We've got the go-ahead for a pair of science satellites to map the radiation belts, and I'd like you to lead the design. Plan on two a year. They spin at 5.5 rpm with the Sun 15 to 25° off the spin axis, which must stay true within half a degree. They need solar panels and booms. The field people want magnetometers at least 3.5 m from the axis, and electric field probes at least 90 m apart both ways across the spin plane and 12 m apart along the axis. The particle people want electrons in several energy bands, ions, protons, and plasma up to 40 keV.

Both ride up on one rocket, one on top of the other. The joint is the standard 937 mm clamp band: lip 945 across with a 15° flank, centred by a 921 mm spigot 3 mm high. Folded, the pair has to stay inside 3.3 m diameter and 4 m above the lower joint, with 300 mm free below it. Each may weigh 720 kg fuelled, with 56 kg of hydrazine at 24 bar. Design for 6 g along the axis and 2 g across. They must part at 0.25 m/s or better.

Power is 350 W on a 30 V supply, through shadows of up to two hours in a nine-hour orbit. The electronics boxes need at least 2 g/cm² of shielding, and the inside has to stay above 5 °C so the propellant doesn't freeze. Money: everything we have made to drawing should come in under $1.5 million a craft, and tooling counts against that, spread over just two a year. How and where it's made is up to you.

# The design

**What the spin axis and the stack decide**

The spin axis points near the Sun, so the body's sides see it only at a slant. The load is 350 W, and two hours of shadow take 700 Wh, which must go back in seven hours: 100 W more. Triple-junction cells give about 168 W/m² at end of life and 25° off the Sun, so I need 2.7 m² of cells. The forward deck offers 2.2 m², less 0.7 m² for the ring of the craft above. So I take four hinged panels of 1,150 by 1,080 mm, with 960 cells, or 3.07 m². At end of life they give 19 A × 30 V × cos 25° = 516 W, against 450 needed. Eight 50 Ah cells in series hold 1,480 Wh, and the longest shadow takes 47% of it.

The panels fold aft against four sides of the body. Four wire booms need faces of their own between them, as do thrusters and arming plugs. A square body has only corners there, so I choose an octagon, 1,680 mm across its skins.

At 2 g across, two 720 kg craft with centres of mass about 0.6 and 1.8 m above the lower joint put 34 kN m on it. At 6 g they press with 85 kN. Corner posts alone would have to bring that inward through the decks. A central cylinder of 880 mm stands almost in line with the 945 mm rings and takes it directly: 4 MPa from thrust and 7 from bending, about 12 averaged over the section through the cable holes. Strength therefore doesn't set its 8 mm wall; the M5 threads cut straight into it do. The sixteen M8 ring bolts see up to 4 × 34 kN m / (16 × 0.929 m) = 9.1 kN, or 250 MPa in A4-80 screws.

A ring-rolled forging would make a neater cylinder, but two a year won't pay for it. I roll plate, weld the seam, flanges and shelf, then face and drill the flanges. Decks and sides are aluminium honeycomb sandwiches with laser-cut skins and potted inserts. Carbon skins would save mass on the solar panels, but 0.5 mm aluminium needs no layup tools, and the mass limit allows it.

The upper craft rides turned by 45°, so the lower one's folded booms rise 0.7 m past the joint between the upper one's panels. The decks are then 300 mm apart. The aft antenna mast stands 410 mm from its deck, so the forward deck has a well 125 mm deep, which leaves 15 mm. Four springs push the craft apart: 4 × 65 N mean × 58 mm = 15 J, or 0.3 m/s for two craft of 649 kg.

**Getting sensors far away**

A single magnetometer boom from the body would be over 2.6 m long and would run up beside the whole upper craft. I use a panel as the first half instead and hinge a carbon tube of 1.7 or 1.8 m at its outer edge. The sensors are centred at a radius of 4.05 m. Folded, the tube lies over the panel's cell side, held at its block and again at its head on a cradle. Aluminium fittings on carbon grow differently, so they are bedded in 0.5 mm of silicone and most are pinned with one screw.

The hinges work once, so springs beat motors. Each panel has two torsion springs of 3.5 mm wire, 1.7 N m each when open. I estimate 1.4 N m of resistance from spin, cables and friction with a boom still folded; 3.4 N m is 2.4 times that, to be tested. Two dampers of 25 N m s hold the speed to 3.4/50 rad/s, or 4°/s, near the end. A tapered pin then wedges each arm on its stop. One arm of each panel floats 1.2 mm each way, since 520 mm of aluminium grows 1.2 mm in 100 K. The boom spring gives 1.6 N m at its weakest.

For the 90 m span, stiff booms lose at once: 6.5 m of self-forming steel strip weighs 0.9 kg, so the 44 m needed here would weigh 6 kg. A 50 m cable weighs 195 g, and the spin holds it straight. Along the axis nothing pulls, so there I use the strip. Each probe then runs out further on a fine wire or a whip, away from its amplifier.

Each of the six booms has its own winch, all of one design. Fully out at 15 rpm, well above the working spin, cable and probe pull about 30 N. On the bare drum, 50 mm in radius, that is 1.5 N m, and the gearmotor gives 3.5. Its worm holds without power. The spool runs in a 6802 bearing, and a slip ring takes the signals off.

**Fuel round the axis, boxes on the walls**

One tank of 78 litres would be 530 mm across and sit where the axial booms are. Three 26 litre tanks stand round them instead. They are 304 stainless: spun domes on a rolled girth, all welded, so there is no forging. The girth sees 2.4 MPa × 160 / 3 = 128 MPa. Each stands on a 4 mm laminate ring, so that its heater warms propellant and not structure. Eight bought 0.9 N thrusters sit on four sides.

The electronics go into stacked frames milled from solid 6061 with 9 mm walls, 2.4 g/cm². A 26-pin socket opens a 20 mm hole in that wall, so behind it a rib of the same thickness, 40 mm wide, is left standing on the floor, and the cable goes round it. One frame pattern serves all the large cards but the radio, and the battery trays share its outline and screws. Most brackets, clevises and arms are milled 6061 too; most small round parts are turned. At two craft a year, castings never pay for their patterns.

Four magnet spectrometers with three field strengths split the electrons into bands. Silicon stacks take ions, protons and the hardest electrons. Plasma goes between curved plates of 27 and 29 mm radius, which pass 1/(2 ln(29/27)) = 7 eV per volt, so a 7.2 kV supply reaches 50 keV.

**Harness, building and reaching things later**

Cables run in a ring round the cylinder, through a lined window in each web. Wing cables loop over the hinge line to a plug on the deck, so a wing comes off without cutting anything. Propellant lines are welded, and clamped to the cylinder.

The aft ring and deck come first, then the cylinder with tanks and lines, the forward deck and its ring, and the webs. With the bays open the outer lines are welded. Boxes and booms are already on the sides when these close, the four wing sides last, because the thruster lines are coupled through those openings. Blankets, outside instruments and wings follow. The arming and battery plugs stay in reach between the folded panels.

**Where it stands against the brief**

- Clamp band joint: met in its sizes, lip 945 mm, flank 15°, spigot 921 by 3 mm; the lip under load is to be tested.
- Envelope: met. The search coil's rod reaches a radius of 1.45 m, so 2.9 m across (3.3 allowed); the pair stands 3.1 m above the joint (4), and the mast reaches 260 mm below it (300).
- Mass: met, 593 kg dry and 649 fuelled, of 720. Some 24 kg of that is brass balance mass, the price of an uneven layout.
- Propellant: met, 56 kg in about 78 litres; 24 bar puts 128 MPa on steel that yields at 205, and is to be proof-tested.
- 6 g and 2 g: the cylinder's wall holds by calculation, 12 MPa against some 100 beside its welds. The ring bolts' 250 MPa leaves out tightening and prying: they stand 24.5 mm outside the wall, so the 12 mm flanges bend. Both are to be worked out before release. The deck inserts between cylinder and ring see (85/16 + 9.1) kN on 113 mm², or 128 MPa, before bolt tension; they and the whole stack are to be tested. A folded boom on its cradle has its first mode near 30 Hz, which is low; the launcher's limit must be asked for, and the cradle beam stiffened to suit.
- Parting speed: 0.3 m/s by calculation, against 0.25, without the drag of the umbilical plug, which may take nearly 5 J; to be tested.
- Axis true to 0.5°: 0.3° estimated, to be confirmed on a balancing machine.
- Power and shadow: 516 W against 450 by calculation, and 47% of the battery. Whether the 66 W to spare also covers charging losses and the shadow of the axial boom, which can cut off whole strings, is to be worked out.
- Magnetometers: met, 4.05 m (3.5 asked). Electric probes: met, 105.6 m across (90) and 13.9 m along the axis (12).
- Particles: plasma to 50 keV by calculation, against 40; electrons in three bands from 20 keV to 4.8 MeV, ions and protons in stacks of their own, all still to be calibrated. The ion stack has no time-of-flight section, so it separates species only by energy loss.
- Shielding: met in the boxes' walls, floors and lids, 2.4 g/cm² against 2; the connector openings are weaker. Behind each 26-pin socket of the electronics and radio frames the rib gives 2.4 g/cm² by itself; the radio's two coaxial sockets have the splitter there, 90 g on 18 cm², or 5 g/cm². Rays more than 18° off a 26-pin socket's axis can pass beside its rib, with only the socket in their way; there the need is missed until the rib gets side walls.
- Above 5 °C: at 10 °C I estimate 230 W lost, against 170 W from electronics and up to 106 W from heaters. That is in sunlight; the greater loss in two hours of shadow is to be worked out, and both tested in vacuum.
- $1.5 million: not costed. The welded cylinder, spun tanks, aluminium skins, common winch and common boxes all serve it, but every drawn part and its tooling must be quoted before release.

One more weakness: every panel and boom depends on release devices of its own, and none has a spare. A magnetometer boom needs two to work, and its panel's as well. This stays open: either the devices get second triggers, or you must say that single ones will do.

design.py (build123d, millimetres) builds the pieces and their assembly, and ends with product, the parts list, where each made piece names the folder of its shop programs. Part 1 of 6:

FILE: design.py
import math
from functools import cache

from build123d import *


# ---------------------------------------------------------------- sizes
# Heights count from the aft separation plane. Sides are named by the angle of their normal.
WING_SIDES, BOOM_SIDES = (0, 90, 180, 270), (270, 90)
DIAGONAL_SIDES = {225: "Radiator", 45: "Battery", 315: "Sensor", 135: "Thruster"}
SIDE_R, SIDE_T, SIDE_SKIN, SIDE_W = 840, 20, 1, 672  # to a side's outer face; thickness, skin, width
DECK_T, DECK_SKIN, EDGE_W = 25, 1.5, 20
RING_D, RING_WALL, RING_H = 945, 16, 150  # 937 clamp band interface
BAND_GROOVE, BAND_DEPTH, BAND_LIP, BAND_FLANK = 30, 7.5, 4, 15  # seat of the clamp band; the flank in degrees
PILOT_D, PILOT_H, PILOT_KEY, PILOT_PLAY, TWIN_TURN = 921, 3, 8, 0.2, 45  # the forward ring's lip and key enter the aft ring of the twin, which rides on it turned by 45 degrees
BUS_H = 910
AFT_Z, FORWARD_Z = RING_H, RING_H + BUS_H  # outer faces of the decks
BAY_H, MID_Z = BUS_H - 2 * DECK_T, RING_H + BUS_H / 2
DECK_R = SIDE_R - SIDE_T
CORNER = math.tan(math.radians(22.5))  # half a side of the octagon, per mm of its radius
RING_BOLT_R, RING_BOLTS, RING_THREAD, RING_DOWEL_DEPTH = (RING_D - RING_WALL) / 2, 16, 21, 15
CYLINDER_D, CYLINDER_WALL = 880, 8
FLANGE_D, FLANGE_BORE, FLANGE_T, SHELF_T = 970, 856, 12, 10
SHELL_H, WELD_GAP, SHIM_T = BAY_H - 2 * FLANGE_T, 0.2, 1  # the shims take up the scatter of rolling and bending
SHELF_Z = MID_Z - 3 - SHELF_T
LOOM_HOLE, LOOM_HOLE_Z = 25, (260, 950)  # cable ways through the cylinder
WEB_ANGLES, WEB_T, WEB_BEND, WEB_LIP = (22.5, 112.5, 202.5, 292.5), 3, 4, 36
WEB_R0, WEB_R1, WEB_NOTCH, WEB_SCREW_Y = 500, 850, 40, 22
WEB_SCREW_R, WEB_WINDOW_R, WEB_WINDOW_D, WEB_WINDOW_Z = (540, 800), 690, 190, (330, 605, 880)
LOOM_R, LOOM_Z, LOOM_W, LOOM_H = 522, 850, 70, 150  # the harness ring and its window in each web
POST_T, POST_LEG, POST_BEND, POST_SCREW = 6, 48, 10, 312
POST_SCREW_Z, EDGE_SCREW = (300, MID_Z, 910), 150
INSERT_D, INSERT_GROOVE, BUSH_INSERT_D, GLUE = 14, 3, 18, 0.1  # potted inserts; a bond line on the diameter
GROMMET_BORE, SEAT_H = 12, 14
LINER_WALL, LINER_LIP = 1.5, 3  # nylon linings of the cable ways

CLEAR = {3: 3.4, 4: 4.5, 5: 5.5, 6: 6.6, 8: 9}  # ISO 273 clearance holes
PITCH = {3: 0.5, 4: 0.7, 5: 0.8, 6: 1, 8: 1.25, 10: 1, 12: 1, 20: 1.5, 30: 1.5}  # fine pitch from M10
HEAD = {3: (5.5, 2.5), 4: (7, 3), 5: (8.5, 4), 6: (10, 5), 8: (13, 6)}  # ISO 4762 head and key
COUNTERBORE, LEAD_IN, DOWEL_D = 10, 0.5, 6
POTTED_D = 7  # a dowel is pressed into one part only; in the others it stands free, and the gap is filled with epoxy once they are aligned and bolted

# Blankets: a sewn quilt of 15 aluminised films between net spacers (effective emittance 0.03), under a cover of conductive, metallised film.
# Two studs earth all layers of each blanket to the panel. The quilt is drawn as one sheet, and with it a cover that lies taut
BLANKET_T, BLANKET_MESH, BLANKET_HEM, BLANKET_GAP, BLANKET_CORNER = 1, 44, 30, 2, 6
FILM_T = 0.5  # a cover that lies loose, in creases
EARTH_HOLE, EARTH_HEAD, EARTH_THREAD, EARTH_FLAT = 10, 16, 10, 100
BOOT_BEND, BOOT_SLIT = 10, 20  # the blankets of the aft instruments: the radius of their folds, and the slit for the socket
# Heat lost at 10 C, with the Sun 15 degrees off the axis: radiators 111 W, blankets 40, aft collimators 27, the band's seat 6, small fittings 44; 230 W in all (210 at 27 degrees).
# The electronics give 170 W, and the heaters inside up to 106 more, which would hold 20 C

# Solar panels
PANEL_ROOT, PANEL_L, PANEL_W, PANEL_T, PANEL_SKIN, PANEL_Z = 945, 1150, 1080, 20, 0.5, 1112
CELL_L, CELL_W, CELL_GAP, CELL_ROWS, CELL_COLUMNS = 40, 80, 1, 12, 5
MODULE_X, MODULE_Y = (315, 835), 328
FITTING_R, FITTING_L, FITTING_W, FITTING_T, FITTING_H, FITTING_BOSS = 1545, 100, 150, 5, 16, 56
DUCT_W, DUCT_H, DUCT_FOOT, DUCT_T, DUCT_BEND, DUCT_X = 26, 12, 12, 0.5, 1, 10  # covers over the harness on a panel's back
SHORT_DUCT_L, LONG_DUCT_L, TAPE = 170, 990, (200, 20, 0.2)
SNUBBER_Y, SNUBBER_DROP, PAD_D, PAD_H = 270, 12, 48, 6
FOOT_R, FOOT_L, FOOT_W, FOOT_H, POST_D, POST_TIP = 795, 76, 24, 24, 14, 26
LOCK_W, LOCK_H, NUT_H, NUT_D, NUT_FLANGE, NUT_T = 90, 55, 30, 34, 62, 5  # the bolt draws a folded panel 1 mm, with 400 N, on to its snubbers
HEAD_ROOM, KEY_HOLE, CATCHER_D, CATCHER_H = (11, 6.3), 7, 18, 9  # a lock bolt is captive and is tightened through the key hole

# Hinges: x outward, y along the pin, origin on the axis
HINGE_R, HINGE_Z, HINGE_Y = 905, 1075, 260
ARM_IN, ARM_OUT, FORK_IN, FORK_OUT = 28, 38, 39.2, 55.4
ARM_FLOAT = 1  # one arm of each panel is narrower, and slides 1.2 each way as the panel warms or cools by 100 K
PIN_D, PIN_PLAY, PIN_FLAT, PIN_TAIL, BUSH_D, BUSH_L, BUSH_FLANGE = 10, 0.04, 4, 12, 12, 10, 18
BUSH_PRESS, BUSH_BORE, GRUB_Y = 0.04, 10.08, (ARM_IN + ARM_OUT) / 2  # the bush as sold; in its H7 seat the bore closes to 10.03 to 10.06
NOSE_R, SECTOR_R, LATCH_R, TOOL_R = 15, 27, 20, 5.5
CLEVIS_BACK, CLEVIS_WALL, CLEVIS_FLOOR, CLEVIS_TOP, CLEVIS_STOP = 175, (-70, -55), -34, 20, -5
ARM_HEEL, ARM_BAR, ARM_END, ARM_PLATE = -48, 12, 130, 8
ARM_X, ARM_Z = PANEL_ROOT - HINGE_R, PANEL_Z - HINGE_Z
# The springs are wound up by their preload when the hinge is open, and folding winds them further
PANEL_SPRING = dict(wire=3.5, radius=12, coils=13, pitch=3.6, back=68, front=50, preload=70)  # 1.7 N m open, 3.9 N m folded
BOOM_SPRING = dict(wire=3.7, radius=22, coils=13, pitch=3.75, back=43, front=44, preload=95)  # 1.6 N m open, 4.6 N m and 930 MPa folded
PANEL_ARBOR_D, BOOM_ARBOR_D, DAMPER_D, DAMPER_L, DAMPER_LUG, DAMPER_SCREWS = 18, 36, 32, 50, 5, (-26, -39)
LATCH_D, LATCH_PIN, LATCH_TIP, LATCH_TAPER = 10, 6, 5, 5  # the pin's taper, 5 degrees a side, locks itself and wedges the arm against its stop
LATCH_TRAVEL, LATCH_RESERVE, LATCH_THREAD = 5, 2, 17
PANEL_LATCH, PANEL_SWITCH = (-LATCH_R, 0), (-38, 1)  # the switch sees the arm's heel only when the panel is open
BOOM_LATCH, BOOM_SWITCH = (0, -LATCH_R), (7, -35)  # and the root's toe only when the boom is open
HINGE_SWITCH_THREAD = 16.5  # how far a switch is screwed in; it sees the floating arm over all of its float
PANEL_FOLD, BOOM_FOLD = 90, 173  # a folded boom passes over the forward ring, so its panel opens first

# Magnetometer booms
BOOM_HINGE_R, BOOM_HINGE_Z, BOOM_DROP = 2140, 1155, 24
BOOM_D, BOOM_WALL, ROOT_TOE, ROOT_FACE, ROOT_END, ROOT_SOCKET, ROOT_H = 32, 2.5, 2, 30, 90, 35, 38
BOOM_SEAT = BOOM_D + 1  # the fittings are bedded in 0.5 of silicone, which takes up their growth on the carbon tube (a shear under 0.4 MPa at 100 K)
BRACKET_W, BRACKET_BACK, BRACKET_FRONT, BRACKET_T, BRACKET_WALL = 170, 130, 32, 10, (-44, -36)
BRACKET_Z = PANEL_Z - BOOM_HINGE_Z
BLOCK_R, BLOCK_L, BLOCK_W, BLOCK_H, BLOCK_WALL, BLOCK_CHAMFER, BLOCK_BOSS = 2500, 146, 110, 72, 14, 16, 64
LUG_Y, LUG_W, LUG_T, LUG_TOP = 92, 44, 12, 17
COLLAR_R, COLLAR_D, COLLAR_L = 2890, 56, 36
DRUM_R, DRUM_D, DRUM_L, DRUM_BORE, DRUM_DEPTH, DRUM_NECK, DRUM_NECK_D, DRUM_SOCKET = 3885, 104, 56, 84, 36, 20, 45, 28
STEM_BASE, STEM_TIP, STEM_STUB, STUB_L, STEM_FLANGE_T = 84, 26, 16, 20, 4
HUB_R, HUB_W, HUB_H, HUB_BACK, HUB_SHIFT = 4054, 64, 66, 25, 6
ROD_D, ROD_L, ROD_WALL, ROD_RISE, ROD_SHIFT, ROD_ANGLE, ROD_WAY = 20, 400, 1, 20, 23, -35, 5
COIL_SOCKET, STEM_WAY, STEM_WAY_BACK = (4, 5), 6, 14  # each coil has a sunk socket; its lead is plugged in from outside, last, and enters the stem so far behind the hub
GATE_R, GATE_L, GATE_W, GATE_H, GATE_LID, GATE_SOCKET = 3975, 116, 84, 60, 4, 32
GATE_POCKET, RING_CORE = (64, 68, 52), (26, 26, 12)
GATE_CUBE, GATE_CUBE_X = 30, 96  # a mirror cube on the side of the head; the sensor's axes are surveyed by it
TRIM_D, TRIM_WALL, TRIM_L, TRIM_GAP = 26.9, 9, 355, 1  # pinned in the fluxgate's tube, and free to grow into the gap at its end; it gives both booms the same mass and moment, folded or open
# A folded boom is bolted down twice: at its block, and at its head on a cradle that stands on the panel. Radii are the open boom's; drops count from its axis
HOLD_R, HOLD_DROP, HOLD_CONE, HOLD_THREAD, HOLD_SADDLE = DRUM_R + 13, DRUM_D / 2, 14, 16, (40, 40)
CRADLE_W, CRADLE_WALL, CRADLE_DROP, CRADLE_FEET_R, CRADLE_END = 60, 2, 66, (2920, 3280), 26
CRADLE_POST_D, CRADLE_POST_OUT, BREAKER_D, BREAKER_L = 24, 6, 22, 34
CRADLE_BASE, NUT_BASE, BASE_T = (40, 120), (104, 36), 8
# One M4 screw in each fitting pins it through the tube's wall: its radius, its turn about the tube, the height of its head and its length
ROOT_PIN, BLOCK_PIN = (BOOM_HINGE_R + ROOT_END - 14, -90, ARM_OUT, 25), (BLOCK_R - (BLOCK_L - BLOCK_WALL) / 2, 0, BLOCK_H / 2, 25)
DRUM_PIN, SADDLE_PIN, GATE_PIN = (DRUM_R - 13, -90, DRUM_NECK_D / 2, 10), (HOLD_R, -90, HOLD_SADDLE[1] / 2, 16), (GATE_R + 12, 180, GATE_H / 2, 16)

# Electric field booms: z the way they run out, origin on the inner face of the side or deck
WIRE_Z, WIRE_STROKE, AXIAL_STROKE = 330, 49000, 5730  # with their whips the axial booms span 14 m
AXIAL_TURN, AXIAL_SKEW = 30, 5  # each axial winch lies between two tanks, and is skewed to make room for its motor
SPHERE_D, SPHERE_WALL, SPHERE_FLAT = 80, 1, 16
SPHERE_HALF = math.sqrt(SPHERE_D**2 - SPHERE_FLAT**2) / 2
SPACER_D, SPACER_WALL, SPACER_L = 12, 3, round(2 * (SPHERE_HALF - SPHERE_WALL), 1)
SNOUT_D, SNOUT_BORE, SNOUT_FLANGE, SNOUT_FLANGE_T, SNOUT_FRONT, SNOUT_SEAT, SNOUT_FLOOR = 92, 84, 134, 6, 32, -84, 20
CAN_FRONT, CAN_STEP, CAN_BORE, CAN_D, CAN_SEAT, NOZZLE_T, NOZZLE_H = 45, -38, 57, 70, -182, 8, 32
STACER_D, STACER_L, INSULATOR_D, INSULATOR_L = 56, 127, 30, 112
# The strip's 66 turns form a tube that grows from 30 to 44 across. Nothing fixed in its way is narrower than the canister; three sprung rollers centre it
ROLLER_THREAD, ROLLER_STEM, ROLLER, ROLLER_Z, ROLLER_STROKE, ROLLER_L, ROLLER_ANGLES = 12, 9, (8, 4), -48, 14, 26, (0, 120, 240)
TIP_COLLAR_D, TIP_THROAT_D, TIP_STROKE = 62, 63, 28  # an axial tip's collar spans the nozzle's bore, so its pin is drawn further
PREAMP_D, PREAMP_BORE, PREAMP_L, PREAMP_COLLAR, COLLAR_SEAT_D, WIRE_PREAMP_L, AXIAL_PREAMP_L = 22, 16, 22, 6, 40, 40, 100
FINE_WIRE, WHIP, BOBBIN_L, WHIP_L = 3000, 750, 12, 72  # how far each sphere stands off its preamplifier, and the units that let it out
NECK_D, NECK_L, NECK_PILOT, NECK_PILOT_L, NECK_GROOVE_Z = 16, 30, 8, 12, 7
TERMINAL_THREAD, TERMINAL_STUD, TERMINAL_NEST = 4, 8, (7, 8)  # the stud on the end of a fine wire or whip holds the sphere (13 N at 15 rpm) and takes its signal
PULLER_PIN, PULLER_STROKE, PULLER_D, PULLER_L, THROAT_D = 5, 16, 20, 34, 41  # a pin in the groove of each sphere's neck locks the boom for launch
FAIRLEAD_X, FAIRLEAD_D, FAIRLEAD_L, SEAT_CONE = -34, 8, 10, (34, 90)  # the cone's mouth and angle
SPOOL_X, SPOOL_Y, DRUM_RADIUS, SPOOL_D, SPOOL_W, SPOOL_FLANGE, SPOOL_HUB = -95, -70, 50, 156, 40, 3, 24
WIRE_PACK_R, AXIAL_PACK_R, COUNTER_R, COUNTER_HOLES, SPOOL_WINDOW_D = 70, 55, 74, 24, 24
CHASSIS_L, CHASSIS_W, CHASSIS_SIDE, CHASSIS_WALL, PILLAR = 180, 180, 30, 12, 18
MOTOR_Z, CHASSIS_T, COVER_Z, COVER_T = -39, 5, 28, 8
SHAFT_D, BEARING, JOURNAL_PRESS, BEARING_PLAY = 8, (15, 24, 5), 0.01, 0.02  # 6802 on an m5 journal; its outer ring slips into a G7 seat, with retaining compound
SLIP_D, SLIP_L, SLIP_FLANGE, SLIP_T, SLIP_SCREW_R = 22, 26, 44, 3, 17.5

# Boxes and instruments: length, width, height, pocket corner. The 9 mm walls are the radiation shield
SHIELD = 9
FRAME, SPECTROMETER, PROTON, ION = (360, 260, 50, 30), (180, 170, 90, 26), (230, 200, 100, 26), (160, 124, 72, 26)
BOX_INSET, BOX_Z, BOX_SEAT, BOSS_D, BOSS_H = 11, (380, 800), 30, 10, 6
BOARD, SMALL_BOARD, BOARD_T, BOARD_INSET, BOARD_HOLE = (233, 160), (50, 60), 1.6, 5, 3.2  # 6U Eurocard; on nine screws its first mode is 160 Hz, even if they only pin it
HEADER_AT, PLUG_AT, INPUT_AT, SWEEP_AT, BOARD_WAY = (104, 50), (-18, 0), (0, 14), (-19, 14), 13  # the plug of a large board; the plugs and cable hole of a small one
CLOSURE_INSET, CLOSURE_SEAT, BOX_DOWEL, BOX_DOWEL_DEPTH = (25, 6.5), (7.5, 8), 4, 7  # each box is dowelled and screwed shut before it is mounted
SOCKET_THREAD, SMALL_THREAD, SOCKET_L, SOCKET_Z = 20, 10, 42, 32
SOCKET_RIB, SOCKET_RIB_X = (SHIELD, 40), 136  # shields the opening of a large board's socket; the cable goes round it
COAX_Y, SPLITTER, SPLITTER_X, CARD_CAN = (-35, -70), (30, 60, 30), 140, (150, 136, 22)
WING_PLUG, WING_PLUG_R = (24, 84, 48), 760
BATTERY_CELL, BATTERY_PITCH, FUSE_HOLDER = (140, 110, 40), (170, 116), (20, 50, 18)
RELAY = (32, 34, 36)
YOKE, YOKE_X, YOKE_CHEEK, YOKE_BASE, YOKE_SEAT, STRIP = (76, 96, 70), 34, 24, 18, 12, (74, 20, 3)
# Each spectrometer has its own band: 0.38 T for 0.5 to 4.8 MeV (aft), 0.11 T for 80 keV to 2 MeV (two), and 0.04 T for 20 to 500 keV
MAGNET, THIN_MAGNET, FORWARD_MAGNETS = (70, 10, 44), (70, 3, 44), ("Medium field magnet", "Low field magnet", "Medium field magnet")
HOOD, SHORT_HOOD = (90, 84, 220), (72, 68, 110)  # root, tip, length; round
HOOD_THREAD, HOOD_BORE, HOOD_STEP = 30, 20, 50
STACK_D, STACK_L = 50, 60  # detector stack
HOLDER, HOLDER_FOOT, HOLDER_X = (30, 60, 60), 84, 37
BARREL_D, BARREL_BORE, BARREL_L, BARREL_FLOOR, BARREL_FLANGE, BARREL_NOSE, BARREL_OUT = 130, 100, 140, 12, 180, 60, 34
BARREL_AT, BARREL_SCREW_R, CAP_T, CAP_SCREW_R, SLEEVE_L = (150, 632), 78, 12, 57.5, 80
# Plasma analyser: the gap between two quarter-round deflectors passes particles of 7 eV for each volt, 1 eV to 50 keV
ANALYSER_L, ANALYSER_R, ANALYSER_GAP, DEFLECTOR_H, DEFLECTOR_WALL, DEFLECTOR_Y = 70, 28, 2, 20, 10, 6
SLIT_T, SLIT_L, MULTIPLIER, SWEEP_SUPPLY = 0.5, 16, (14, 22, 20), (60, 20, 18)

# Radiators: length, width, height, corner clip
WING_RADIATOR, SIDE_RADIATOR = (470, 200, 40, 0), (232, 488, 40, 0)
LARGE_PLATE, SMALL_PLATE = (306, 540, 16, 44), (272, 512, 16, 0)
RADIATOR_WALL, RADIATOR_CORNER, RADIATOR_SEAT = 4, 25, 8
RADIATOR_WASHER = (16, 3)  # four of glass-epoxy trim a radiator to 0.15 W/K; only that of the radio and the computer lies flat on its side

# Propulsion
TANK_D, TANK_WALL, TANK_GIRTH, TANK_R, TANK_ANGLES = 324, 3, 120, 250, (90, 210, 330)  # 26 litres each; 128 MPa at 24 bar
TANK_FLANGE, TANK_FLANGE_T, TANK_LUG_R, TANK_POLE, TANK_PORT = 345, 3, 180, 40, (34, 22, 20)
TANK_ISOLATOR_T = 4  # on it a tank's heater holds the propellant 13 K above the structure
OUTLET_BORES = [(4.5, 0), (-4.5, 0)]  # for the pick-up tube and for the drain
THRUSTER_BLOCK, THRUSTER_WAIST, THRUSTER_FOOT, THRUSTER_AXIS, PORT_D, LINE_D = (34, 66, 52), 30, 13, 34, 10, 6
ISOLATOR_T, HEAT_SHIELD, HEAT_SHIELD_X, NOZZLE_ROOM = 4, (98, 66, 0.8), 29, 14  # they keep the catalyst bed's heat from the skin, and the valve's warmth in its block
SEAL_T, UNION_L, UNION_HEX, UNION_HOLE, UNION_BUSH_D, UNION_NUT_L = 1, 52, 14, 20, 26, 16  # 16 of the union's hexagon stand inside the bus, for the second spanner
PATCH, BATTERY_PATCH, TANK_BAND = (24, 24, 3), (30, 200, 3), (40, 0.5)  # heaters
LINE_BORE, CAVITY_DEPTH, NOSE_L = LINE_D + 0.2, 21, 26  # a valve or filter cartridge is open at its nose and at its side
MANIFOLD, MANIFOLD_PORTS, GALLERY_Z, GALLERY_L = (110, 44, 48), (-20, 20), (14, 33), 79
SERVICE_R, SERVICE_ANGLES = 600, (303, 327)  # fill and drain valves for propellant and for gas; outside the ring, they are in reach in the stack
# The lines run round and along the cylinder, inside and outside, in clamps that are screwed into its wall
STANDOFF_H, STANDOFF_STUD, LINE_HOLE, CLAMP_PITCH, CLAMP_TO_BEND = 30, 7, 16, 250, 32
INNER_LINE_R, OUTER_LINE_R = CYLINDER_D / 2 - CYLINDER_WALL - STANDOFF_H, CYLINDER_D / 2 + STANDOFF_H
DRAIN_Z, PICKUP_Z, MANIFOLD_Z, FEED_Z, GAS_Z, SERVICE_Z = 300, 335, SHELF_Z - GALLERY_Z[1], 700, 885, 990
INLET_ANGLE, OUTLET_ANGLE, ARC_CLAMPS = 120, 180, (10, 43, 77, 110)  # the clamps on each arc from one tank to the next
HOOP_R, HOOP_D, HOOP_WALL, SADDLE = 120, 14, 1, (24, 56, 22)  # nutation damper
SADDLE_GRIP = 0.2
FILLER_D, FILLER_L, FILLER_HOLE, FILLER_BORE, FILLER_THREAD = 12, 14, 6, 3, 8  # the boss that a damper is filled through

# Antennas and fittings inside the rings
MAST_X, MAST_FLANGE, MAST_FLANGE_T, MAST_CONE, MAST_FOOT_L = -122, 104, 6, (70, 58), 130
MAST_D, MAST_WALL, MAST_L, MAST_SOCKET, ANTENNA_L = 50, 2, 250, 30, 60
SHORT_MAST_L, WELL_D, WELL_WALL, WELL_DEPTH, WELL_LIP = 90, 92, 2, 125, 106  # the forward mast ends under the twin's deck; the twin's aft mast enters the well
LIFT = MAST_FOOT_L - MAST_SOCKET + MAST_L + ANTENNA_L - AFT_Z  # the aft antenna's tip is the lowest point
STRUT_D, STRUT_L, STRUT_H, STRUT_BEND = 12, 340, 38, 24
SWITCH_R, SWITCH_ANGLES, SWITCH_D, SWITCH_L = 400, (20, 183), 44, 80
PLUNGER_D, PLUNGER_PROUD, PLUNGER_STROKE = 12, 6, 8  # a plunger stands beyond the separation plane; the twin's strikers, or the launcher's, end in that plane
STRIKER_D, STRIKER_FLANGE = 24, 62
# Four springs push on buttons under the twin's deck: 15 J, which part the two craft at 0.3 m/s
PUSHER_R, PUSHER_D, PUSHER_L, PUSHER_ROD, PUSHER_STROKE, BUTTON = 415, 34, 230, 14, 60, (25, 6)
PUSHER_RESERVE = 2  # of the stroke is left when the two rings meet
BUTTON_ANGLES = (83, 173, 263, 353)  # the twin's turn puts the springs between the wings, clear of cradles and folded booms
UMBILICAL_ANGLE, UMBILICAL_CAP, UMBILICAL_POST = 290, 10, 30  # the twin's socket meets a plug on the forward deck, and is served through this craft's own
SUN_SLIT, SUN_FAN = 6, 80  # the sensor looks through a slit that lies along the spin axis, 80 degrees each way
WEIGHT = (80, 200, 45)  # balance mass; four put the centre of mass within 1 mm of the spin axis, and the principal axis within 0.3 degrees

UP, DOWN = (Align.CENTER, Align.CENTER, Align.MIN), (Align.CENTER, Align.CENTER, Align.MAX)


# ---------------------------------------------------------------- patterns and mounts
def polar(r, angle):
    return r * math.cos(math.radians(angle)), r * math.sin(math.radians(angle))


def circle_of(r, count, start=0):
    return [polar(r, start + 360 * k / count) for k in range(count)]


def corners(x, y, at=(0, 0)):
    return [(at[0] + i * x, at[1] + j * y) for i in (-1, 1) for j in (-1, 1)]


def box_feet(size):
    """A screw in each corner; the frames have two more in their long walls."""
    return corners(size[0] / 2 - BOX_INSET, size[1] / 2 - BOX_INSET) + [(0, s * (size[1] / 2 - BOX_INSET)) for s in (-1, 1) if size == FRAME]


def closure_screws(size):
    return corners(size[0] / 2 - CLOSURE_INSET[0], size[1] / 2 - CLOSURE_INSET[1])


def box_dowels(size):
    return corners(size[0] / 2 - CLOSURE_INSET[1], size[1] / 2 - CLOSURE_INSET[0])[::3]


def aperture_z(size):
    return size[2] / 2 + 4


def board_holes(size, at=(0, 0)):
    """A screw in each corner; a large board has one in the middle of each edge and one in its centre too."""
    x, y = size[0] / 2 - BOARD_INSET, size[1] / 2 - BOARD_INSET
    return corners(x, y, at) + [(-x, 0), (x, 0), (0, -y), (0, 0), (0, y)] * (size == BOARD)


def radiator_feet(size):
    return corners((size[0] - RADIATOR_WALL) / 6, (size[1] - RADIATOR_WALL) / 6)


def small_board_at(size):
    return SHIELD + 22 + SMALL_BOARD[0] / 2 - size[0] / 2, 0


RING_HOLES = circle_of(RING_BOLT_R, RING_BOLTS, 180 / RING_BOLTS)
RING_DOWELS, CLEVIS_DOWELS = circle_of(RING_BOLT_R, 2), [(-137.5, -46), (-137.5, 46)]  # both clevises of a panel are set on one bar and screwed down; then their dowels are potted
CRADLE_FEET, NUT_BASE_FEET, HOLDER_FEET, WING_PLUG_FEET = corners(11, 47), [(-43, 0), (43, 0)], [(0, -36), (0, 36)], [(0, -52), (0, 52)]
SNOUT_FEET, BARREL_FEET, MAST_FEET = circle_of(57, 4, 45), circle_of(BARREL_SCREW_R, 4, 45), circle_of(43, 3)
CLEVIS_FEET, ARM_FEET, BRACKET_FEET = corners(17.5, 30, (-137.5, 0)), corners(23, 24, (93, 0)), corners(20, 35, (-90, 0))
FITTING_FEET, NUT_FEET, LOCK_FEET = corners(36, 60), [(-24, 0), (24, 0)], [(0, -33), (0, 33)]
FOOT_FEET, THRUSTER_FEET, SUN_FEET = [(-28, 0), (-8, 0)], [(0, -24), (0, 24)], [(-26, 0), (26, 0)]
WEIGHT_FEET, MANIFOLD_FEET, SADDLE_FEET = [(0, -70), (0, 70)], [(-45, 14), (45, -14)], [(0, -19), (0, 19)]
WINCH_FEET, NOZZLE_FEET, CAP_FEET = corners(20, 15), circle_of(37, 3, 60), circle_of(CAP_SCREW_R, 4)
MOTOR_FEET = corners(24, 15, (SPOOL_X + 11, SPOOL_Y))
PILLARS = [(x, y) for x, y in corners((CHASSIS_L - PILLAR) / 2, (CHASSIS_W - PILLAR) / 2, (-CHASSIS_L / 2, CHASSIS_SIDE - CHASSIS_W / 2))][:3]
COVER_FEET = [*PILLARS, (-CHASSIS_WALL / 2, 0)]
SLIP_FEET = [(SPOOL_X + x, SPOOL_Y + y) for x, y in circle_of(SLIP_SCREW_R, 3)]
COUNTER_AT, SPOOL_WINDOWS = (SPOOL_X + COUNTER_R, SPOOL_Y), circle_of(32, 6, 30)
STEM_FEET = circle_of((DRUM_D + DRUM_BORE) / 4, 4, 45)
YOKE_FEET, GATE_FEET = [(-26, 0), (26, 0)], corners(35, 36, (GATE_L - 41, 0))
INNER_DEFLECTOR_FEET = [polar(ANALYSER_R - 10, a) for a in (112, 158)]
OUTER_DEFLECTOR_FEET = [polar(ANALYSER_R + (ANALYSER_GAP + DEFLECTOR_WALL) / 2, a) for a in (105, 165)]
TANK_LUGS, STRUT_FEET = circle_of(TANK_LUG_R, 3, 60), [(0, 0), (STRUT_L, 0)]
WEB_FEET = [(r, WEB_SCREW_Y) for r in WEB_SCREW_R]
SADDLE_AT = [(WEB_WINDOW_R, WEB_WINDOW_Z[1] + s * HOOP_R) for s in (-1, 1)]
SIDE_SCREWS = corners(EDGE_SCREW, (BUS_H - DECK_T) / 2, (0, MID_Z)) + [(s * POST_SCREW, z) for s in (-1, 1) for z in POST_SCREW_Z]
QUARTERS = (45, 135, 225, 315)
SIDE_EARTHS, RING_EARTHS = [(s * 300, FORWARD_Z - 40) for s in (-1, 1)], [polar(420, a) for a in (100, 255)]
DECK_EARTHS = {middle: [polar(500, middle + turn) for turn in (-12, 12)] for middle in QUARTERS}
PAD_R = HINGE_R + HINGE_Z - (AFT_Z - SNUBBER_DROP)  # meets the snubber post when the panel is folded
LOCK_Z = HINGE_Z - (FITTING_R - HINGE_R)
POST_L = HINGE_R + ARM_Z - PAD_H - FOOT_R - FOOT_L / 2


def over(thick, x, y, turn=0, side=0):
    """A mount on the upper or outer face of a sandwich panel; its z points away from the panel."""
    return Rot(0, 0, side) * Pos(x, y, thick) * Rot(0, 0, turn)


def under(x, y, turn=0, side=0):
    """A mount on the lower or inner face."""
    return over(0, x, y, turn, side) * Rot(180, 0, 0)


def folded(r, y, drop):
    """A mount that slopes with a folded boom, so far under its axis; it is given in the solar panel's frame."""
    return BRACKET_MOUNT * Rot(0, -BOOM_FOLD, 0) * Pos(r - BOOM_HINGE_R, y, drop - BOOM_DROP) * Rot(0, 180, 0)


def below(mount):
    """The place on the solar panel's face under such a mount."""
    return over(PANEL_T, mount.position.X, mount.position.Y)


def spots(mount, feet):
    return [tuple(round(v, 2) for v in (mount * Pos(x, y)).position)[:2] for x, y in feet]


# Sides: x across, y up, z outward from the inner face
BOX_MOUNTS = [under(0, z, 180) for z in BOX_Z]
LOCK_MOUNT, WING_RADIATOR_MOUNT = over(SIDE_T, 0, LOCK_Z), over(SIDE_T, 0, 820)
WIRE_MOUNT, BARREL_MOUNT = over(0, 0, WIRE_Z), over(0, *BARREL_AT)
BATTERY_MOUNT, SIDE_RADIATOR_MOUNT, SUN_MOUNT = under(-115, 700, 90), over(SIDE_T, -122, 632), over(SIDE_T, 20, 215)
AXIAL_THRUSTER = over(SIDE_T, 0, 960, 90)
AFT_THRUSTER = over(SIDE_T, 250, 260, -90)  # one opposite each forward-firing thruster makes a pure couple with it
SPIN_UP_THRUSTER = over(SIDE_T, 270, 600)  # each thruster fires off the edge of its side
SPIN_DOWN_THRUSTERS = [over(SIDE_T, -270, z, 180) for z in (564, 636)]
ARMING_MOUNT = over(SIDE_T, -150, 850)  # in reach between the folded panels
BATTERY_PLUG_MOUNT, RELAY_MOUNT = over(SIDE_T, 150, 850), under(120, 930)  # the plug is in reach too
# Decks: x and y as the craft
AFT_AXIAL, FORWARD_AXIAL = under(0, 0, AXIAL_TURN + AXIAL_SKEW + 90) * Pos(0, 0, -DECK_T), over(0, 0, 0, AXIAL_TURN - AXIAL_SKEW - 90)
AFT_MAST, FORWARD_MAST = under(MAST_X, 0, 180), over(DECK_T, -MAST_X, 0)
WELL_MOUNT = over(DECK_T, MAST_X, 0, side=TWIN_TURN)
LARGE_PLATE_MOUNT, SMALL_PLATE_MOUNT = under(670, 0, side=225), under(648, 0)
AFT_SPECTROMETER, PROTON_MOUNT, ION_MOUNT = under(684, -24, -25, 135), under(-200, 660, 192), under(100, 680, 90)
FORWARD_SPECTROMETERS = [over(DECK_T, 590, y, side=a) for a, y in ((45, 190), (135, -20), (225, 190))]  # they look out between the panels and beside the plumes
FOOT_MOUNTS = [under(FOOT_R, s * SNUBBER_Y, side=a) for a in WING_SIDES for s in (-1, 1)]
STRUT_MOUNTS = [under(-15, 85, 25), under(50, -110, 37)]
SWITCH_MOUNTS, UMBILICAL_MOUNT = [under(SWITCH_R, 0, side=a) for a in SWITCH_ANGLES], under(SWITCH_R, 0, side=UMBILICAL_ANGLE)
STRIKER_MOUNTS = [over(DECK_T, SWITCH_R, 0, 90, a + TWIN_TURN) for a in SWITCH_ANGLES]
BUTTON_MOUNTS, PUSHER_MOUNTS = [under(PUSHER_R, 0, side=a) for a in BUTTON_ANGLES], [over(DECK_T, PUSHER_R, 0, 90, a + TWIN_TURN) for a in BUTTON_ANGLES]
TWIN_PLUG_MOUNT, TWIN_PLUG_WAY = over(DECK_T, SWITCH_R, 0, 90, UMBILICAL_ANGLE + TWIN_TURN), (0, 45)
AFT_WEIGHTS = [over(DECK_T, 740, 130, side=a) for a in (225, 270, 315)]
FORWARD_WEIGHT = under(740, 100, side=225)
MANIFOLD_MOUNT = under(350, 0, 90, 150)  # under the tank shelf
SERVICE_MOUNTS = [over(DECK_T, SERVICE_R, 0, 90, a) for a in SERVICE_ANGLES]
CLEVIS_MOUNTS = [over(DECK_T + NOSE_R, HINGE_R, s * HINGE_Y, side=a) for a in WING_SIDES for s in (-1, 1)]
WEB_MOUNTS = [Rot(0, 0, a) * Pos(0, -WEB_SCREW_Y) for a in WEB_ANGLES]
# Solar panel: x outward from its root edge, z from its back
ARM_MOUNTS = [Pos(-ARM_X, s * HINGE_Y, -ARM_Z) for s in (-1, 1)]
BRACKET_MOUNT = Pos(BOOM_HINGE_R - PANEL_ROOT, 0, -BRACKET_Z)
FITTING_MOUNT = under(FITTING_R - PANEL_ROOT, 0)
BOOM_NUT_MOUNT, CRADLE_MOUNTS = folded(BLOCK_R, LUG_Y, LUG_TOP + NUT_H), [folded(r, 0, CRADLE_DROP + CRADLE_W) for r in CRADLE_FEET_R]
# Cable ways through the panels
LOCK_WAY, AXIAL_VALVE_WAY, AFT_VALVE_WAY, SPIN_UP_WAY, SPIN_DOWN_WAY = (0, 560), (0, 905), (250, 315), (215, 600), (-215, 600)
POWER_Y, SIGNAL_Y, HEATER_Y, TIE_X = 50, 104, -110, 205  # harness runs on the back of a solar panel
HAND = {0: 1, 90: 1, 180: -1, 270: 1}  # the two plain panels are wired as mirror images
TAPES, EDGE_TAPE = [(TIE_X, 230, 90), (TIE_X, -70, 90)], (540, -395, 0)  # x, y and turn
CELL_WAYS, BOOM_NUT_WAY = [(TIE_X + 30, s * POWER_Y) for s in (1, -1)], (BOOM_HINGE_R - PANEL_ROOT - 470, SIGNAL_Y)
HINGE_WAY_R = 690
HINGE_WAYS = [Rot(0, 0, a) * Pos(HINGE_WAY_R, y) for a in WING_SIDES for y in (HAND[a] * POWER_Y, HEATER_Y, *[SIGNAL_Y] * (a in BOOM_SIDES))]
WING_PLUG_MOUNTS = [over(DECK_T, WING_PLUG_R, HAND[a] * (POWER_Y + SIGNAL_Y) / 2, side=a) for a in WING_SIDES]
SWITCH_WAY = (-45, 0)
# The thrusters of each side, each with the way of its leads
THRUSTERS = {
    "Radiator": [(AXIAL_THRUSTER, AXIAL_VALVE_WAY), (SPIN_UP_THRUSTER, SPIN_UP_WAY)],
    "Battery": [(AFT_THRUSTER, AFT_VALVE_WAY), (SPIN_UP_THRUSTER, SPIN_UP_WAY)],
    "Sensor": [(AXIAL_THRUSTER, AXIAL_VALVE_WAY)],
    "Thruster": [(AFT_THRUSTER, AFT_VALVE_WAY), *[(m, SPIN_DOWN_WAY) for m in SPIN_DOWN_THRUSTERS]],
}
SPUR_TURNS = {"Radiator": (8, 18), "Battery": (12, 18), "Sensor": (8,), "Thruster": (12, -16, -12)}  # where each one's line leaves the ring line, from the middle of its side


def on_wall(angle, z, inside=False):
    """A mount on the cylinder, with x along the spin axis; its z points away from the wall."""
    return Rot(0, 0, angle) * Pos(CYLINDER_D / 2 - CYLINDER_WALL * inside, 0, z) * Rot(0, -90 if inside else 90, 0)


def clamps_along(start, bend):
    """The heights of the clamps on a straight line from a tee to a bend. The last is close to the bend; none lies on the shelf's weld."""
    end = bend + math.copysign(CLAMP_TO_BEND, start - bend)
    count = math.ceil(abs(end - start) / CLAMP_PITCH)
    heights = [round(start + (end - start) * (k + 1) / count) for k in range(count)]
    return [SHELF_Z + 3 * SHELF_T if -SHELF_T < z - SHELF_Z < 3 * SHELF_T else z for z in heights]


# Each arc inside the cylinder passes all three tanks: its height, and the angle that it starts at
TANK_ARCS = [(DRAIN_Z, TANK_ANGLES[0]), (PICKUP_Z, TANK_ANGLES[2] - 360), (GAS_Z, TANK_ANGLES[2] - 360)]
INNER_RISERS = [(INLET_ANGLE, PICKUP_Z, MANIFOLD_Z), (SERVICE_ANGLES[0], DRAIN_Z, SERVICE_Z), (SERVICE_ANGLES[1], GAS_Z, SERVICE_Z)]
SPURS = [(OUTLET_ANGLE, MANIFOLD_Z), *[(a + turn, m.position.Y) for a, kind in DIAGONAL_SIDES.items() for (m, _), turn in zip(THRUSTERS[kind], SPUR_TURNS[kind])]]
INNER_CLAMPS = ([on_wall(start + 120 * k + a, z, True) * Rot(0, 0, 90) for z, start in TANK_ARCS for k in (0, 1) for a in ARC_CLAMPS]
                + [on_wall(a, z, True) for a, tee, bend in INNER_RISERS for z in clamps_along(tee, bend)])
OUTER_CLAMPS = [on_wall(WEB_ANGLES[0] + 15 + 30 * k, FEED_Z) * Rot(0, 0, 90) for k in range(12)] + [on_wall(a, z) for a, bend in SPURS for z in clamps_along(FEED_Z, bend)]
LINE_WAYS = [on_wall(OUTLET_ANGLE, MANIFOLD_Z), *[on_wall(a, SERVICE_Z) for a in SERVICE_ANGLES]]
LOOM_WAYS, WEB_SCREWS = [on_wall(a, z) for a in range(0, 360, 45) for z in LOOM_HOLE_Z], [on_wall(a, z) for a in WEB_ANGLES for z in POST_SCREW_Z]
SHELL_FRAME = Pos(0, 0, -AFT_Z - DECK_T - FLANGE_T)  # brings such a mount into the cylinder's own coordinates


def socket_way(size):
    """Where an instrument's cable goes through the deck, beside its socket."""
    return small_board_at(size)[0], -size[1] / 2 - SOCKET_L - 26


def gather(*mounts):
    return [p for mount, feet in mounts for p in spots(mount, feet)]


def diagonal_side(kind, tapped, ways=(), ports=()):
    """Each has a wire boom and thrusters, besides what is given."""
    mounts = [m for m, _ in THRUSTERS[kind]]
    return dict(tapped=SIDE_EARTHS + gather((WIRE_MOUNT, SNOUT_FEET), *tapped, *[(m, THRUSTER_FEET) for m in mounts]), plain=SIDE_SCREWS,
                ways=[*ways, *sorted({way for _, way in THRUSTERS[kind]})], unions=gather(*[(m, CENTRE) for m in mounts]), ports=[(0, WIRE_Z, SNOUT_D + 1), *ports])


WEB_INSERTS = gather(*[(m, WEB_FEET) for m in WEB_MOUNTS])
CENTRE = [(0, 0)]
RADIATOR_FITTINGS = [(BATTERY_MOUNT, box_feet(FRAME)), (SIDE_RADIATOR_MOUNT, radiator_feet(SIDE_RADIATOR)), (SUN_MOUNT, SUN_FEET)]
BARREL_PORT = (*BARREL_AT, BARREL_NOSE + 1)
# Each sandwich: its tapped inserts, those for a screw or key to pass, those that grip a dowel or let one pass, bushes for cables and unions, and ports (x, y, diameter)
SANDWICH = {
    "Wing side": dict(
        tapped=SIDE_EARTHS + gather(*[(m, box_feet(FRAME)) for m in BOX_MOUNTS], (LOCK_MOUNT, LOCK_FEET), (WING_RADIATOR_MOUNT, radiator_feet(WING_RADIATOR))),
        plain=SIDE_SCREWS, ways=[LOCK_WAY], ports=[]),
    "Radiator side": diagonal_side("Radiator", RADIATOR_FITTINGS, spots(SUN_MOUNT, CENTRE)),
    "Battery side": diagonal_side("Battery", [*RADIATOR_FITTINGS, (BATTERY_PLUG_MOUNT, CENTRE), (RELAY_MOUNT, NUT_FEET)], gather((SUN_MOUNT, CENTRE), (BATTERY_PLUG_MOUNT, [SWITCH_WAY]))),
    "Sensor side": diagonal_side("Sensor", [(BARREL_MOUNT, BARREL_FEET)], ports=[BARREL_PORT]),
    "Thruster side": diagonal_side("Thruster", [(BARREL_MOUNT, BARREL_FEET), (ARMING_MOUNT, CENTRE)], spots(ARMING_MOUNT, [SWITCH_WAY]), [BARREL_PORT]),
    "Aft deck": dict(
        tapped=WEB_INSERTS + sum(DECK_EARTHS.values(), RING_EARTHS)
                           + gather((AFT_AXIAL, SNOUT_FEET), (AFT_MAST, MAST_FEET), (LARGE_PLATE_MOUNT, radiator_feet(LARGE_PLATE)), (SMALL_PLATE_MOUNT, radiator_feet(SMALL_PLATE)),
                                    (AFT_SPECTROMETER, box_feet(SPECTROMETER)), (PROTON_MOUNT, box_feet(PROTON)), (ION_MOUNT, box_feet(ION)),
                                    *[(m, FOOT_FEET) for m in FOOT_MOUNTS], *[(m, WEIGHT_FEET) for m in AFT_WEIGHTS], *[(m, CENTRE) for m in (*SWITCH_MOUNTS, UMBILICAL_MOUNT, *BUTTON_MOUNTS)]),
        plain=RING_HOLES, potted=RING_DOWELS,
        ways=gather((AFT_MAST, [(0, 0)]), *[(m, STRUT_FEET) for m in STRUT_MOUNTS], *[(m, [SWITCH_WAY]) for m in (*SWITCH_MOUNTS, UMBILICAL_MOUNT)],
                    (AFT_SPECTROMETER, [socket_way(SPECTROMETER)]), (PROTON_MOUNT, [socket_way(PROTON)]), (ION_MOUNT, [socket_way(ION)])),
        ports=[(0, 0, SNOUT_D + 1)]),
    "Forward deck": dict(
        tapped=WEB_INSERTS + RING_EARTHS + DECK_EARTHS[QUARTERS[0]]
                           + gather((FORWARD_AXIAL, SNOUT_FEET), (FORWARD_MAST, MAST_FEET), *[(m, box_feet(SPECTROMETER)) for m in FORWARD_SPECTROMETERS], *[(m, CLEVIS_FEET) for m in CLEVIS_MOUNTS],
                                    *[(m, NUT_FEET) for m in (*SERVICE_MOUNTS, *STRIKER_MOUNTS, *PUSHER_MOUNTS, TWIN_PLUG_MOUNT)], *[(m, WING_PLUG_FEET) for m in WING_PLUG_MOUNTS], (FORWARD_WEIGHT, WEIGHT_FEET)),
        plain=RING_HOLES, potted=RING_DOWELS, dowels=gather(*[(m, CLEVIS_DOWELS) for m in CLEVIS_MOUNTS]),
        ways=gather((FORWARD_MAST, CENTRE), (TWIN_PLUG_MOUNT, [TWIN_PLUG_WAY]), *[(m, CENTRE) for m in HINGE_WAYS + SERVICE_MOUNTS], *[(m, [socket_way(SPECTROMETER)]) for m in FORWARD_SPECTROMETERS]),
        ports=[(0, 0, SNOUT_D + 1), (*spots(WELL_MOUNT, CENTRE)[0], WELL_D + GLUE)]),
    "Solar panel": dict(tapped=gather(*[(m, ARM_FEET) for m in ARM_MOUNTS], (FITTING_MOUNT, FITTING_FEET)), plain=spots(FITTING_MOUNT, CENTRE), ways=CELL_WAYS, ports=[]),
    "Boom panel": dict(
        tapped=gather(*[(m, ARM_FEET) for m in ARM_MOUNTS], (BRACKET_MOUNT, BRACKET_FEET), (FITTING_MOUNT, FITTING_FEET), (below(BOOM_NUT_MOUNT), NUT_BASE_FEET),
                      *[(below(m), CRADLE_FEET) for m in CRADLE_MOUNTS]),
        plain=spots(FITTING_MOUNT, CENTRE), ways=[*CELL_WAYS, BOOM_NUT_WAY], ports=[]),
}


# ---------------------------------------------------------------- features that many pieces share
def top(z):
    return Plane.XY.offset(z)


def bottom(z):
    """Looks down from height z; its points are still given as (x, y) of the piece."""
    return Plane(origin=(0, 0, z), x_dir=(1, 0, 0), z_dir=(0, 0, -1))


def facing(axis, at):
    """The face of a piece that looks along "+X", "-X", "+Y" or "-Y" and lies at that coordinate."""
    way = Vector(*[(1 if axis[0] == "+" else -1) * (axis[1] == c) for c in "XYZ"])
    return Plane(origin=[at * (axis[1] == c) for c in "XYZ"], z_dir=way)


def on_face(face, point):
    """A point of the face, given by the two coordinates of the piece that vary on it."""
    normal, (u, v) = face.z_dir, point
    origin = (face.origin.X, u, v) if abs(normal.X) > 0.5 else (u, face.origin.Y, v) if abs(normal.Y) > 0.5 else (u, v, face.origin.Z)
    return Plane(origin=origin, z_dir=normal).location


def holes(face, points, d, depth, lead_in=0):
    with Locations(*[on_face(face, p) for p in points]):
        Cylinder(d / 2, depth, align=DOWN, mode=Mode.SUBTRACT)
        if lead_in:
            Cone(d / 2, d / 2 + lead_in, lead_in, align=DOWN, mode=Mode.SUBTRACT)


def tapped(face, points, d, depth):
    """Blind tapped holes; the tap drill goes three pitches deeper."""
    holes(face, points, d, depth)
    holes(face, points, d - PITCH[d], depth + 3 * PITCH[d])

def outline(points, plane=Plane.XZ, rounded=None):
    """A polygon; rounded gives the radius at some of its corners."""
    with BuildSketch(plane) as sketch:
        Polygon(*points, align=None)
        for corner, radius in (rounded or {}).items():
            fillet(sketch.vertices().sort_by_distance((*corner, 0))[0], radius)
    return sketch.sketch


def plate(length, width, radius, z=0, at=((0, 0),)):
    with BuildSketch(top(z)) as sketch:
        with Locations(*at):
            RectangleRounded(length, width, radius)
    return sketch.sketch


def annulus(outer, inner, z=0):
    with BuildSketch(top(z)) as sketch:
        Circle(outer / 2)
        Circle(inner / 2, mode=Mode.SUBTRACT)
    return sketch.sketch


def tube(d, wall, length):
    with BuildPart() as part:
        extrude(annulus(d, d - 2 * wall), amount=length)
    return part.part


def turned(profile):
    """A round piece about z, from its half section (radius, z)."""
    with BuildPart() as part:
        revolve(outline(profile), axis=Axis.Z)
    return part.part


def dome(d, wall, flat, hole):
    """A spun half sphere that stands on its rim, with a flat and a hole at its pole."""
    outer, inner = d / 2, d / 2 - wall
    high = math.sqrt(outer**2 - (flat / 2) ** 2)
    with BuildPart() as part:
        with BuildSketch(Plane.XZ):
            Circle(outer)
            Rectangle(d, 2 * high, mode=Mode.INTERSECT)
            with BuildSketch(mode=Mode.SUBTRACT):
                Circle(inner)
                Rectangle(d, 2 * (high - wall), mode=Mode.INTERSECT)
            with Locations((hole / 2, 0)):
                Rectangle(d, d, align=(Align.MIN, Align.MIN), mode=Mode.INTERSECT)
        revolve(axis=Axis.Z)
    return part.part


# ---------------------------------------------------------------- sandwich panels
def insert_sizes(name):
    """The outer diameters of a sandwich's inserts."""
    return dict(tapped=INSERT_D, dowels=INSERT_D, potted=INSERT_D, plain=BUSH_INSERT_D if "deck" in name else INSERT_D, ways=BUSH_INSERT_D, unions=UNION_BUSH_D)


def layer(name, thick, edge=0):
    """A skin or core: the panel's outline, with a hole for each insert and port."""
    with BuildPart() as part:
        with BuildSketch():
            if "deck" in name:
                RegularPolygon(DECK_R - edge, 8, major_radius=False, rotation=22.5)
            elif "side" in name:
                with Locations((0, MID_Z)):
                    Rectangle(SIDE_W, BUS_H)
            else:
                Rectangle(PANEL_L, PANEL_W, align=(Align.MIN, Align.CENTER))
            for kind, d in insert_sizes(name).items():
                if SANDWICH[name].get(kind):
                    with Locations(*SANDWICH[name][kind]):
                        Circle((d + GLUE) / 2, mode=Mode.SUBTRACT)
            for x, y, d in SANDWICH[name]["ports"]:
                with Locations((x, y)):
                    Circle(d / 2, mode=Mode.SUBTRACT)
        extrude(amount=thick)
    return part.part


def make_wing_side_skin():
    return layer("Wing side", SIDE_SKIN)


def make_radiator_side_skin():
    return layer("Radiator side", SIDE_SKIN)


def make_battery_side_skin():
    return layer("Battery side", SIDE_SKIN)


def make_sensor_side_skin():
    return layer("Sensor side", SIDE_SKIN)


def make_thruster_side_skin():
    return layer("Thruster side", SIDE_SKIN)


def make_aft_deck_skin():
    return layer("Aft deck", DECK_SKIN)


def make_forward_deck_skin():
    return layer("Forward deck", DECK_SKIN)


def make_solar_panel_skin():
    return layer("Solar panel", PANEL_SKIN)


def make_boom_panel_skin():
    return layer("Boom panel", PANEL_SKIN)


def stack_of(name):
    """A sandwich's thickness and that of its skins."""
    return (DECK_T, DECK_SKIN) if "deck" in name else (SIDE_T, SIDE_SKIN) if "side" in name else (PANEL_T, PANEL_SKIN)


@cache
def make_core(name):
    thick, skin = stack_of(name)
    return layer(name, thick - 2 * skin, EDGE_W + GLUE)  # honeycomb of 4.8 mm cells, drawn as a slab


def make_insert(d, bore, length, seat=0):
    """A through insert, grooved for the potting; with seat it is counterbored down to that height."""
    r, waist, low, high = d / 2, d / 2 - INSERT_GROOVE / 2, (length - INSERT_GROOVE) / 2, (length + INSERT_GROOVE) / 2
    with BuildPart() as part:
        revolve(outline([(bore / 2, 0), (r, 0), (r, low), (waist, low), (waist, high), (r, high), (r, length), (bore / 2, length)]), axis=Axis.Z)
        if seat:
            holes(top(length), [(0, 0)], COUNTERBORE, length - seat)
    return part.part


def make_edge_member():
    """Bonded between a deck's skins along each edge; the sides screw into it."""
    outer, inner = DECK_R * CORNER - GLUE, (DECK_R - EDGE_W) * CORNER - GLUE
    high = DECK_T - 2 * DECK_SKIN
    with BuildPart() as part:
        extrude(outline([(-EDGE_W, -inner), (0, -outer), (0, outer), (-EDGE_W, inner)], Plane.XY), amount=high)
        holes(facing("+X", 0), [(s * EDGE_SCREW, high / 2) for s in (-1, 1)], 5, EDGE_W)
    return part.part


# ---------------------------------------------------------------- primary structure
def band_ring():
    """The separation plane is z = 0; the clamp band's jaws grip the lip's flank. That face and the band's seat are masked from the paint."""
    outer, inner = RING_D / 2, RING_D / 2 - RING_WALL
    root = BAND_LIP + BAND_DEPTH * math.tan(math.radians(BAND_FLANK))
    with BuildPart() as part:
        revolve(outline([(inner, 0), (outer, 0), (outer, BAND_LIP), (outer - BAND_DEPTH, root), (outer - BAND_DEPTH, BAND_GROOVE), (outer, BAND_GROOVE),
                         (outer, RING_H), (inner, RING_H)]), axis=Axis.Z)
        tapped(top(RING_H), RING_HOLES, 8, RING_THREAD)
        holes(top(RING_H), RING_DOWELS, DOWEL_D, RING_DOWEL_DEPTH)
    return part.part


def pilot(play, angle):
    """The outline that centres two rings, with the key that clocks them."""
    with BuildSketch() as sketch:
        Circle((PILOT_D - play) / 2)
        with Locations(key := polar(PILOT_D / 2, angle)):
            Circle((PILOT_KEY - play) / 2)
        fillet(sketch.vertices().sort_by_distance((*key, 0))[:2], 4 + play / 2)
    return sketch.sketch


def make_separation_ring():
    """The aft ring; its recess takes the lip of the launcher's adapter or of the twin."""
    with BuildPart() as part:
        add(band_ring())
        extrude(pilot(0, 0), amount=PILOT_H + 0.5, mode=Mode.SUBTRACT)
    return part.part


def make_forward_ring():
    """It carries the twin for launch"""
    with BuildPart() as part:
        add(band_ring())
        extrude(pilot(PILOT_PLAY, -TWIN_TURN), amount=-PILOT_H)
        holes(top(0), CENTRE, RING_D - 2 * RING_WALL, PILOT_H)
    return part.part


def make_central_cylinder():
    """Its flanges and the tank shelf are welded on instead of forged with it"""
    with BuildPart() as part:
        extrude(annulus(CYLINDER_D, CYLINDER_D - 2 * CYLINDER_WALL), amount=SHELL_H)
        for mounts, d in ((LOOM_WAYS, LOOM_HOLE), (LINE_WAYS, LINE_HOLE), (WEB_SCREWS + INNER_CLAMPS + OUTER_CLAMPS, 5)):
            with Locations(*[SHELL_FRAME * m for m in mounts]):
                Cylinder(d / 2, 3 * CYLINDER_WALL, mode=Mode.SUBTRACT)
    return part.part


def make_cylinder_flange():
    """Welded on an end of the shell; the face on z = 0 and the holes are machined afterwards."""
    with BuildPart() as part:
        extrude(annulus(FLANGE_D, FLANGE_BORE), amount=FLANGE_T)
        holes(top(FLANGE_T), RING_HOLES, CLEAR[8], FLANGE_T)
        holes(top(FLANGE_T), RING_DOWELS, POTTED_D, FLANGE_T)
    return part.part


def tank_mounts():
    return [Rot(0, 0, a) * Pos(TANK_R, 0) for a in TANK_ANGLES]


def make_tank_shelf():
    """Its rim is routed to suit the shell as rolled."""
    with BuildPart() as part:
        Cylinder(CYLINDER_D / 2 - CYLINDER_WALL - WELD_GAP, SHELF_T, align=UP)
        holes(top(SHELF_T), [polar(TANK_R, a) for a in TANK_ANGLES], TANK_D + 4, SHELF_T)
        holes(top(SHELF_T), [polar(TANK_R + 90, a + 60) for a in TANK_ANGLES[1:]], 110, SHELF_T)
        holes(top(SHELF_T), spots(MANIFOLD_MOUNT, MANIFOLD_FEET), 5, SHELF_T)
        holes(top(SHELF_T), [polar(INNER_LINE_R, SERVICE_ANGLES[0])], LINE_HOLE, SHELF_T)
        holes(top(SHELF_T), gather(*[(m, TANK_LUGS) for m in tank_mounts()]), 6, SHELF_T)
    return part.part


def make_web():
    """A radial shear web in the plane y = 0, with lips toward +y that are screwed to both decks and the cylinder."""
    low, high, inner, bend = AFT_Z + DECK_T, FORWARD_Z - DECK_T - SHIM_T, CYLINDER_D / 2, WEB_BEND + WEB_T
    with BuildPart() as part:
        with BuildSketch(Plane.YZ.offset(WEB_R0)):
            with Locations((WEB_LIP, (low + high) / 2)):
                RectangleRounded(2 * WEB_LIP, high - low, bend)
                RectangleRounded(2 * (WEB_LIP - WEB_T), high - low - 2 * WEB_T, WEB_BEND, mode=Mode.SUBTRACT)
                Rectangle(2 * WEB_LIP, 2 * BAY_H, align=(Align.MAX, Align.CENTER), mode=Mode.INTERSECT)
        extrude(amount=WEB_R1 - WEB_R0)
        lip = [(WEB_R0, 0), (WEB_R0, WEB_T), (inner + WEB_T, WEB_T), (inner + WEB_T, WEB_LIP), (inner, WEB_LIP), (inner, 0)]
        extrude(outline(lip, top(low + WEB_NOTCH), {lip[2]: WEB_BEND, lip[5]: bend}), amount=high - low - 2 * WEB_NOTCH, dir=(0, 0, 1))
        with BuildSketch(Plane.XZ):
            with Locations((LOOM_R, LOOM_Z)):
                RectangleRounded(LOOM_W, LOOM_H, 15)
        extrude(amount=-WEB_T, mode=Mode.SUBTRACT)
        holes(facing("-Y", 0), [(WEB_WINDOW_R, z) for z in WEB_WINDOW_Z], WEB_WINDOW_D, WEB_T)
        holes(facing("-Y", 0), [(OUTER_LINE_R, FEED_Z)], LINE_HOLE, WEB_T)
        holes(facing("-Y", 0), [(x, z + dz) for x, z in SADDLE_AT for _, dz in SADDLE_FEET], CLEAR[4], WEB_T)
        holes(top(high), WEB_FEET, CLEAR[5], BAY_H)
        holes(facing("-X", inner), [(WEB_SCREW_Y, z) for z in POST_SCREW_Z], CLEAR[5], WEB_T)
    return part.part


def make_web_shim():
    """Between a web's upper lip and the deck; its thickness is chosen at assembly."""
    with BuildPart() as part:
        extrude(plate(WEB_R1 - WEB_R0, 2 * (WEB_LIP - WEB_SCREW_Y), 2, at=[((WEB_R0 + WEB_R1) / 2, WEB_SCREW_Y)]), amount=SHIM_T)
        holes(top(SHIM_T), WEB_FEET, CLEAR[5], SHIM_T)
    return part.part


def make_loom_bush():
    """Lines a cable way in the cylinder; its lip lies above z = 0."""
    r, bore = (LOOM_HOLE - GLUE) / 2, LOOM_HOLE / 2 - LINER_WALL
    return turned([(bore + 1, -CYLINDER_WALL), (r, -CYLINDER_WALL), (r, 0), (r + LINER_LIP, 0), (r + LINER_LIP, LINER_WALL), (bore + 1, LINER_WALL), (bore, LINER_WALL - 1), (bore, 1 - CYLINDER_WALL)])


def make_edge_strip():
    """Lines the harness window of a web; its lip lies above z = 0."""
    with BuildPart() as part:
        extrude(plate(LOOM_W + 2 * LINER_LIP, LOOM_H + 2 * LINER_LIP, 15 + LINER_LIP), amount=LINER_WALL)
        extrude(plate(LOOM_W - GLUE, LOOM_H - GLUE, 15 - GLUE / 2), amount=-WEB_T - 1)
        extrude(plate(LOOM_W - 2 * LINER_WALL, LOOM_H - 2 * LINER_WALL, 15 - LINER_WALL), amount=2 * WEB_T, both=True, mode=Mode.SUBTRACT)
    return part.part


def duct(length):
    """A hat section along x, bonded by its feet over the cables."""
    with BuildPart() as part:
        with BuildSketch(Plane.YZ):
            with BuildLine():
                foot, wall, low, high = DUCT_W / 2 + DUCT_FOOT, (DUCT_W - DUCT_T) / 2, DUCT_T / 2, DUCT_H - DUCT_T / 2
                FilletPolyline((-foot, low), (-wall, low), (-wall, high), (wall, high), (wall, low), (foot, low), radius=DUCT_BEND + DUCT_T / 2)
            trace(line_width=DUCT_T)
        extrude(amount=length, dir=(1, 0, 0))
    return part.part
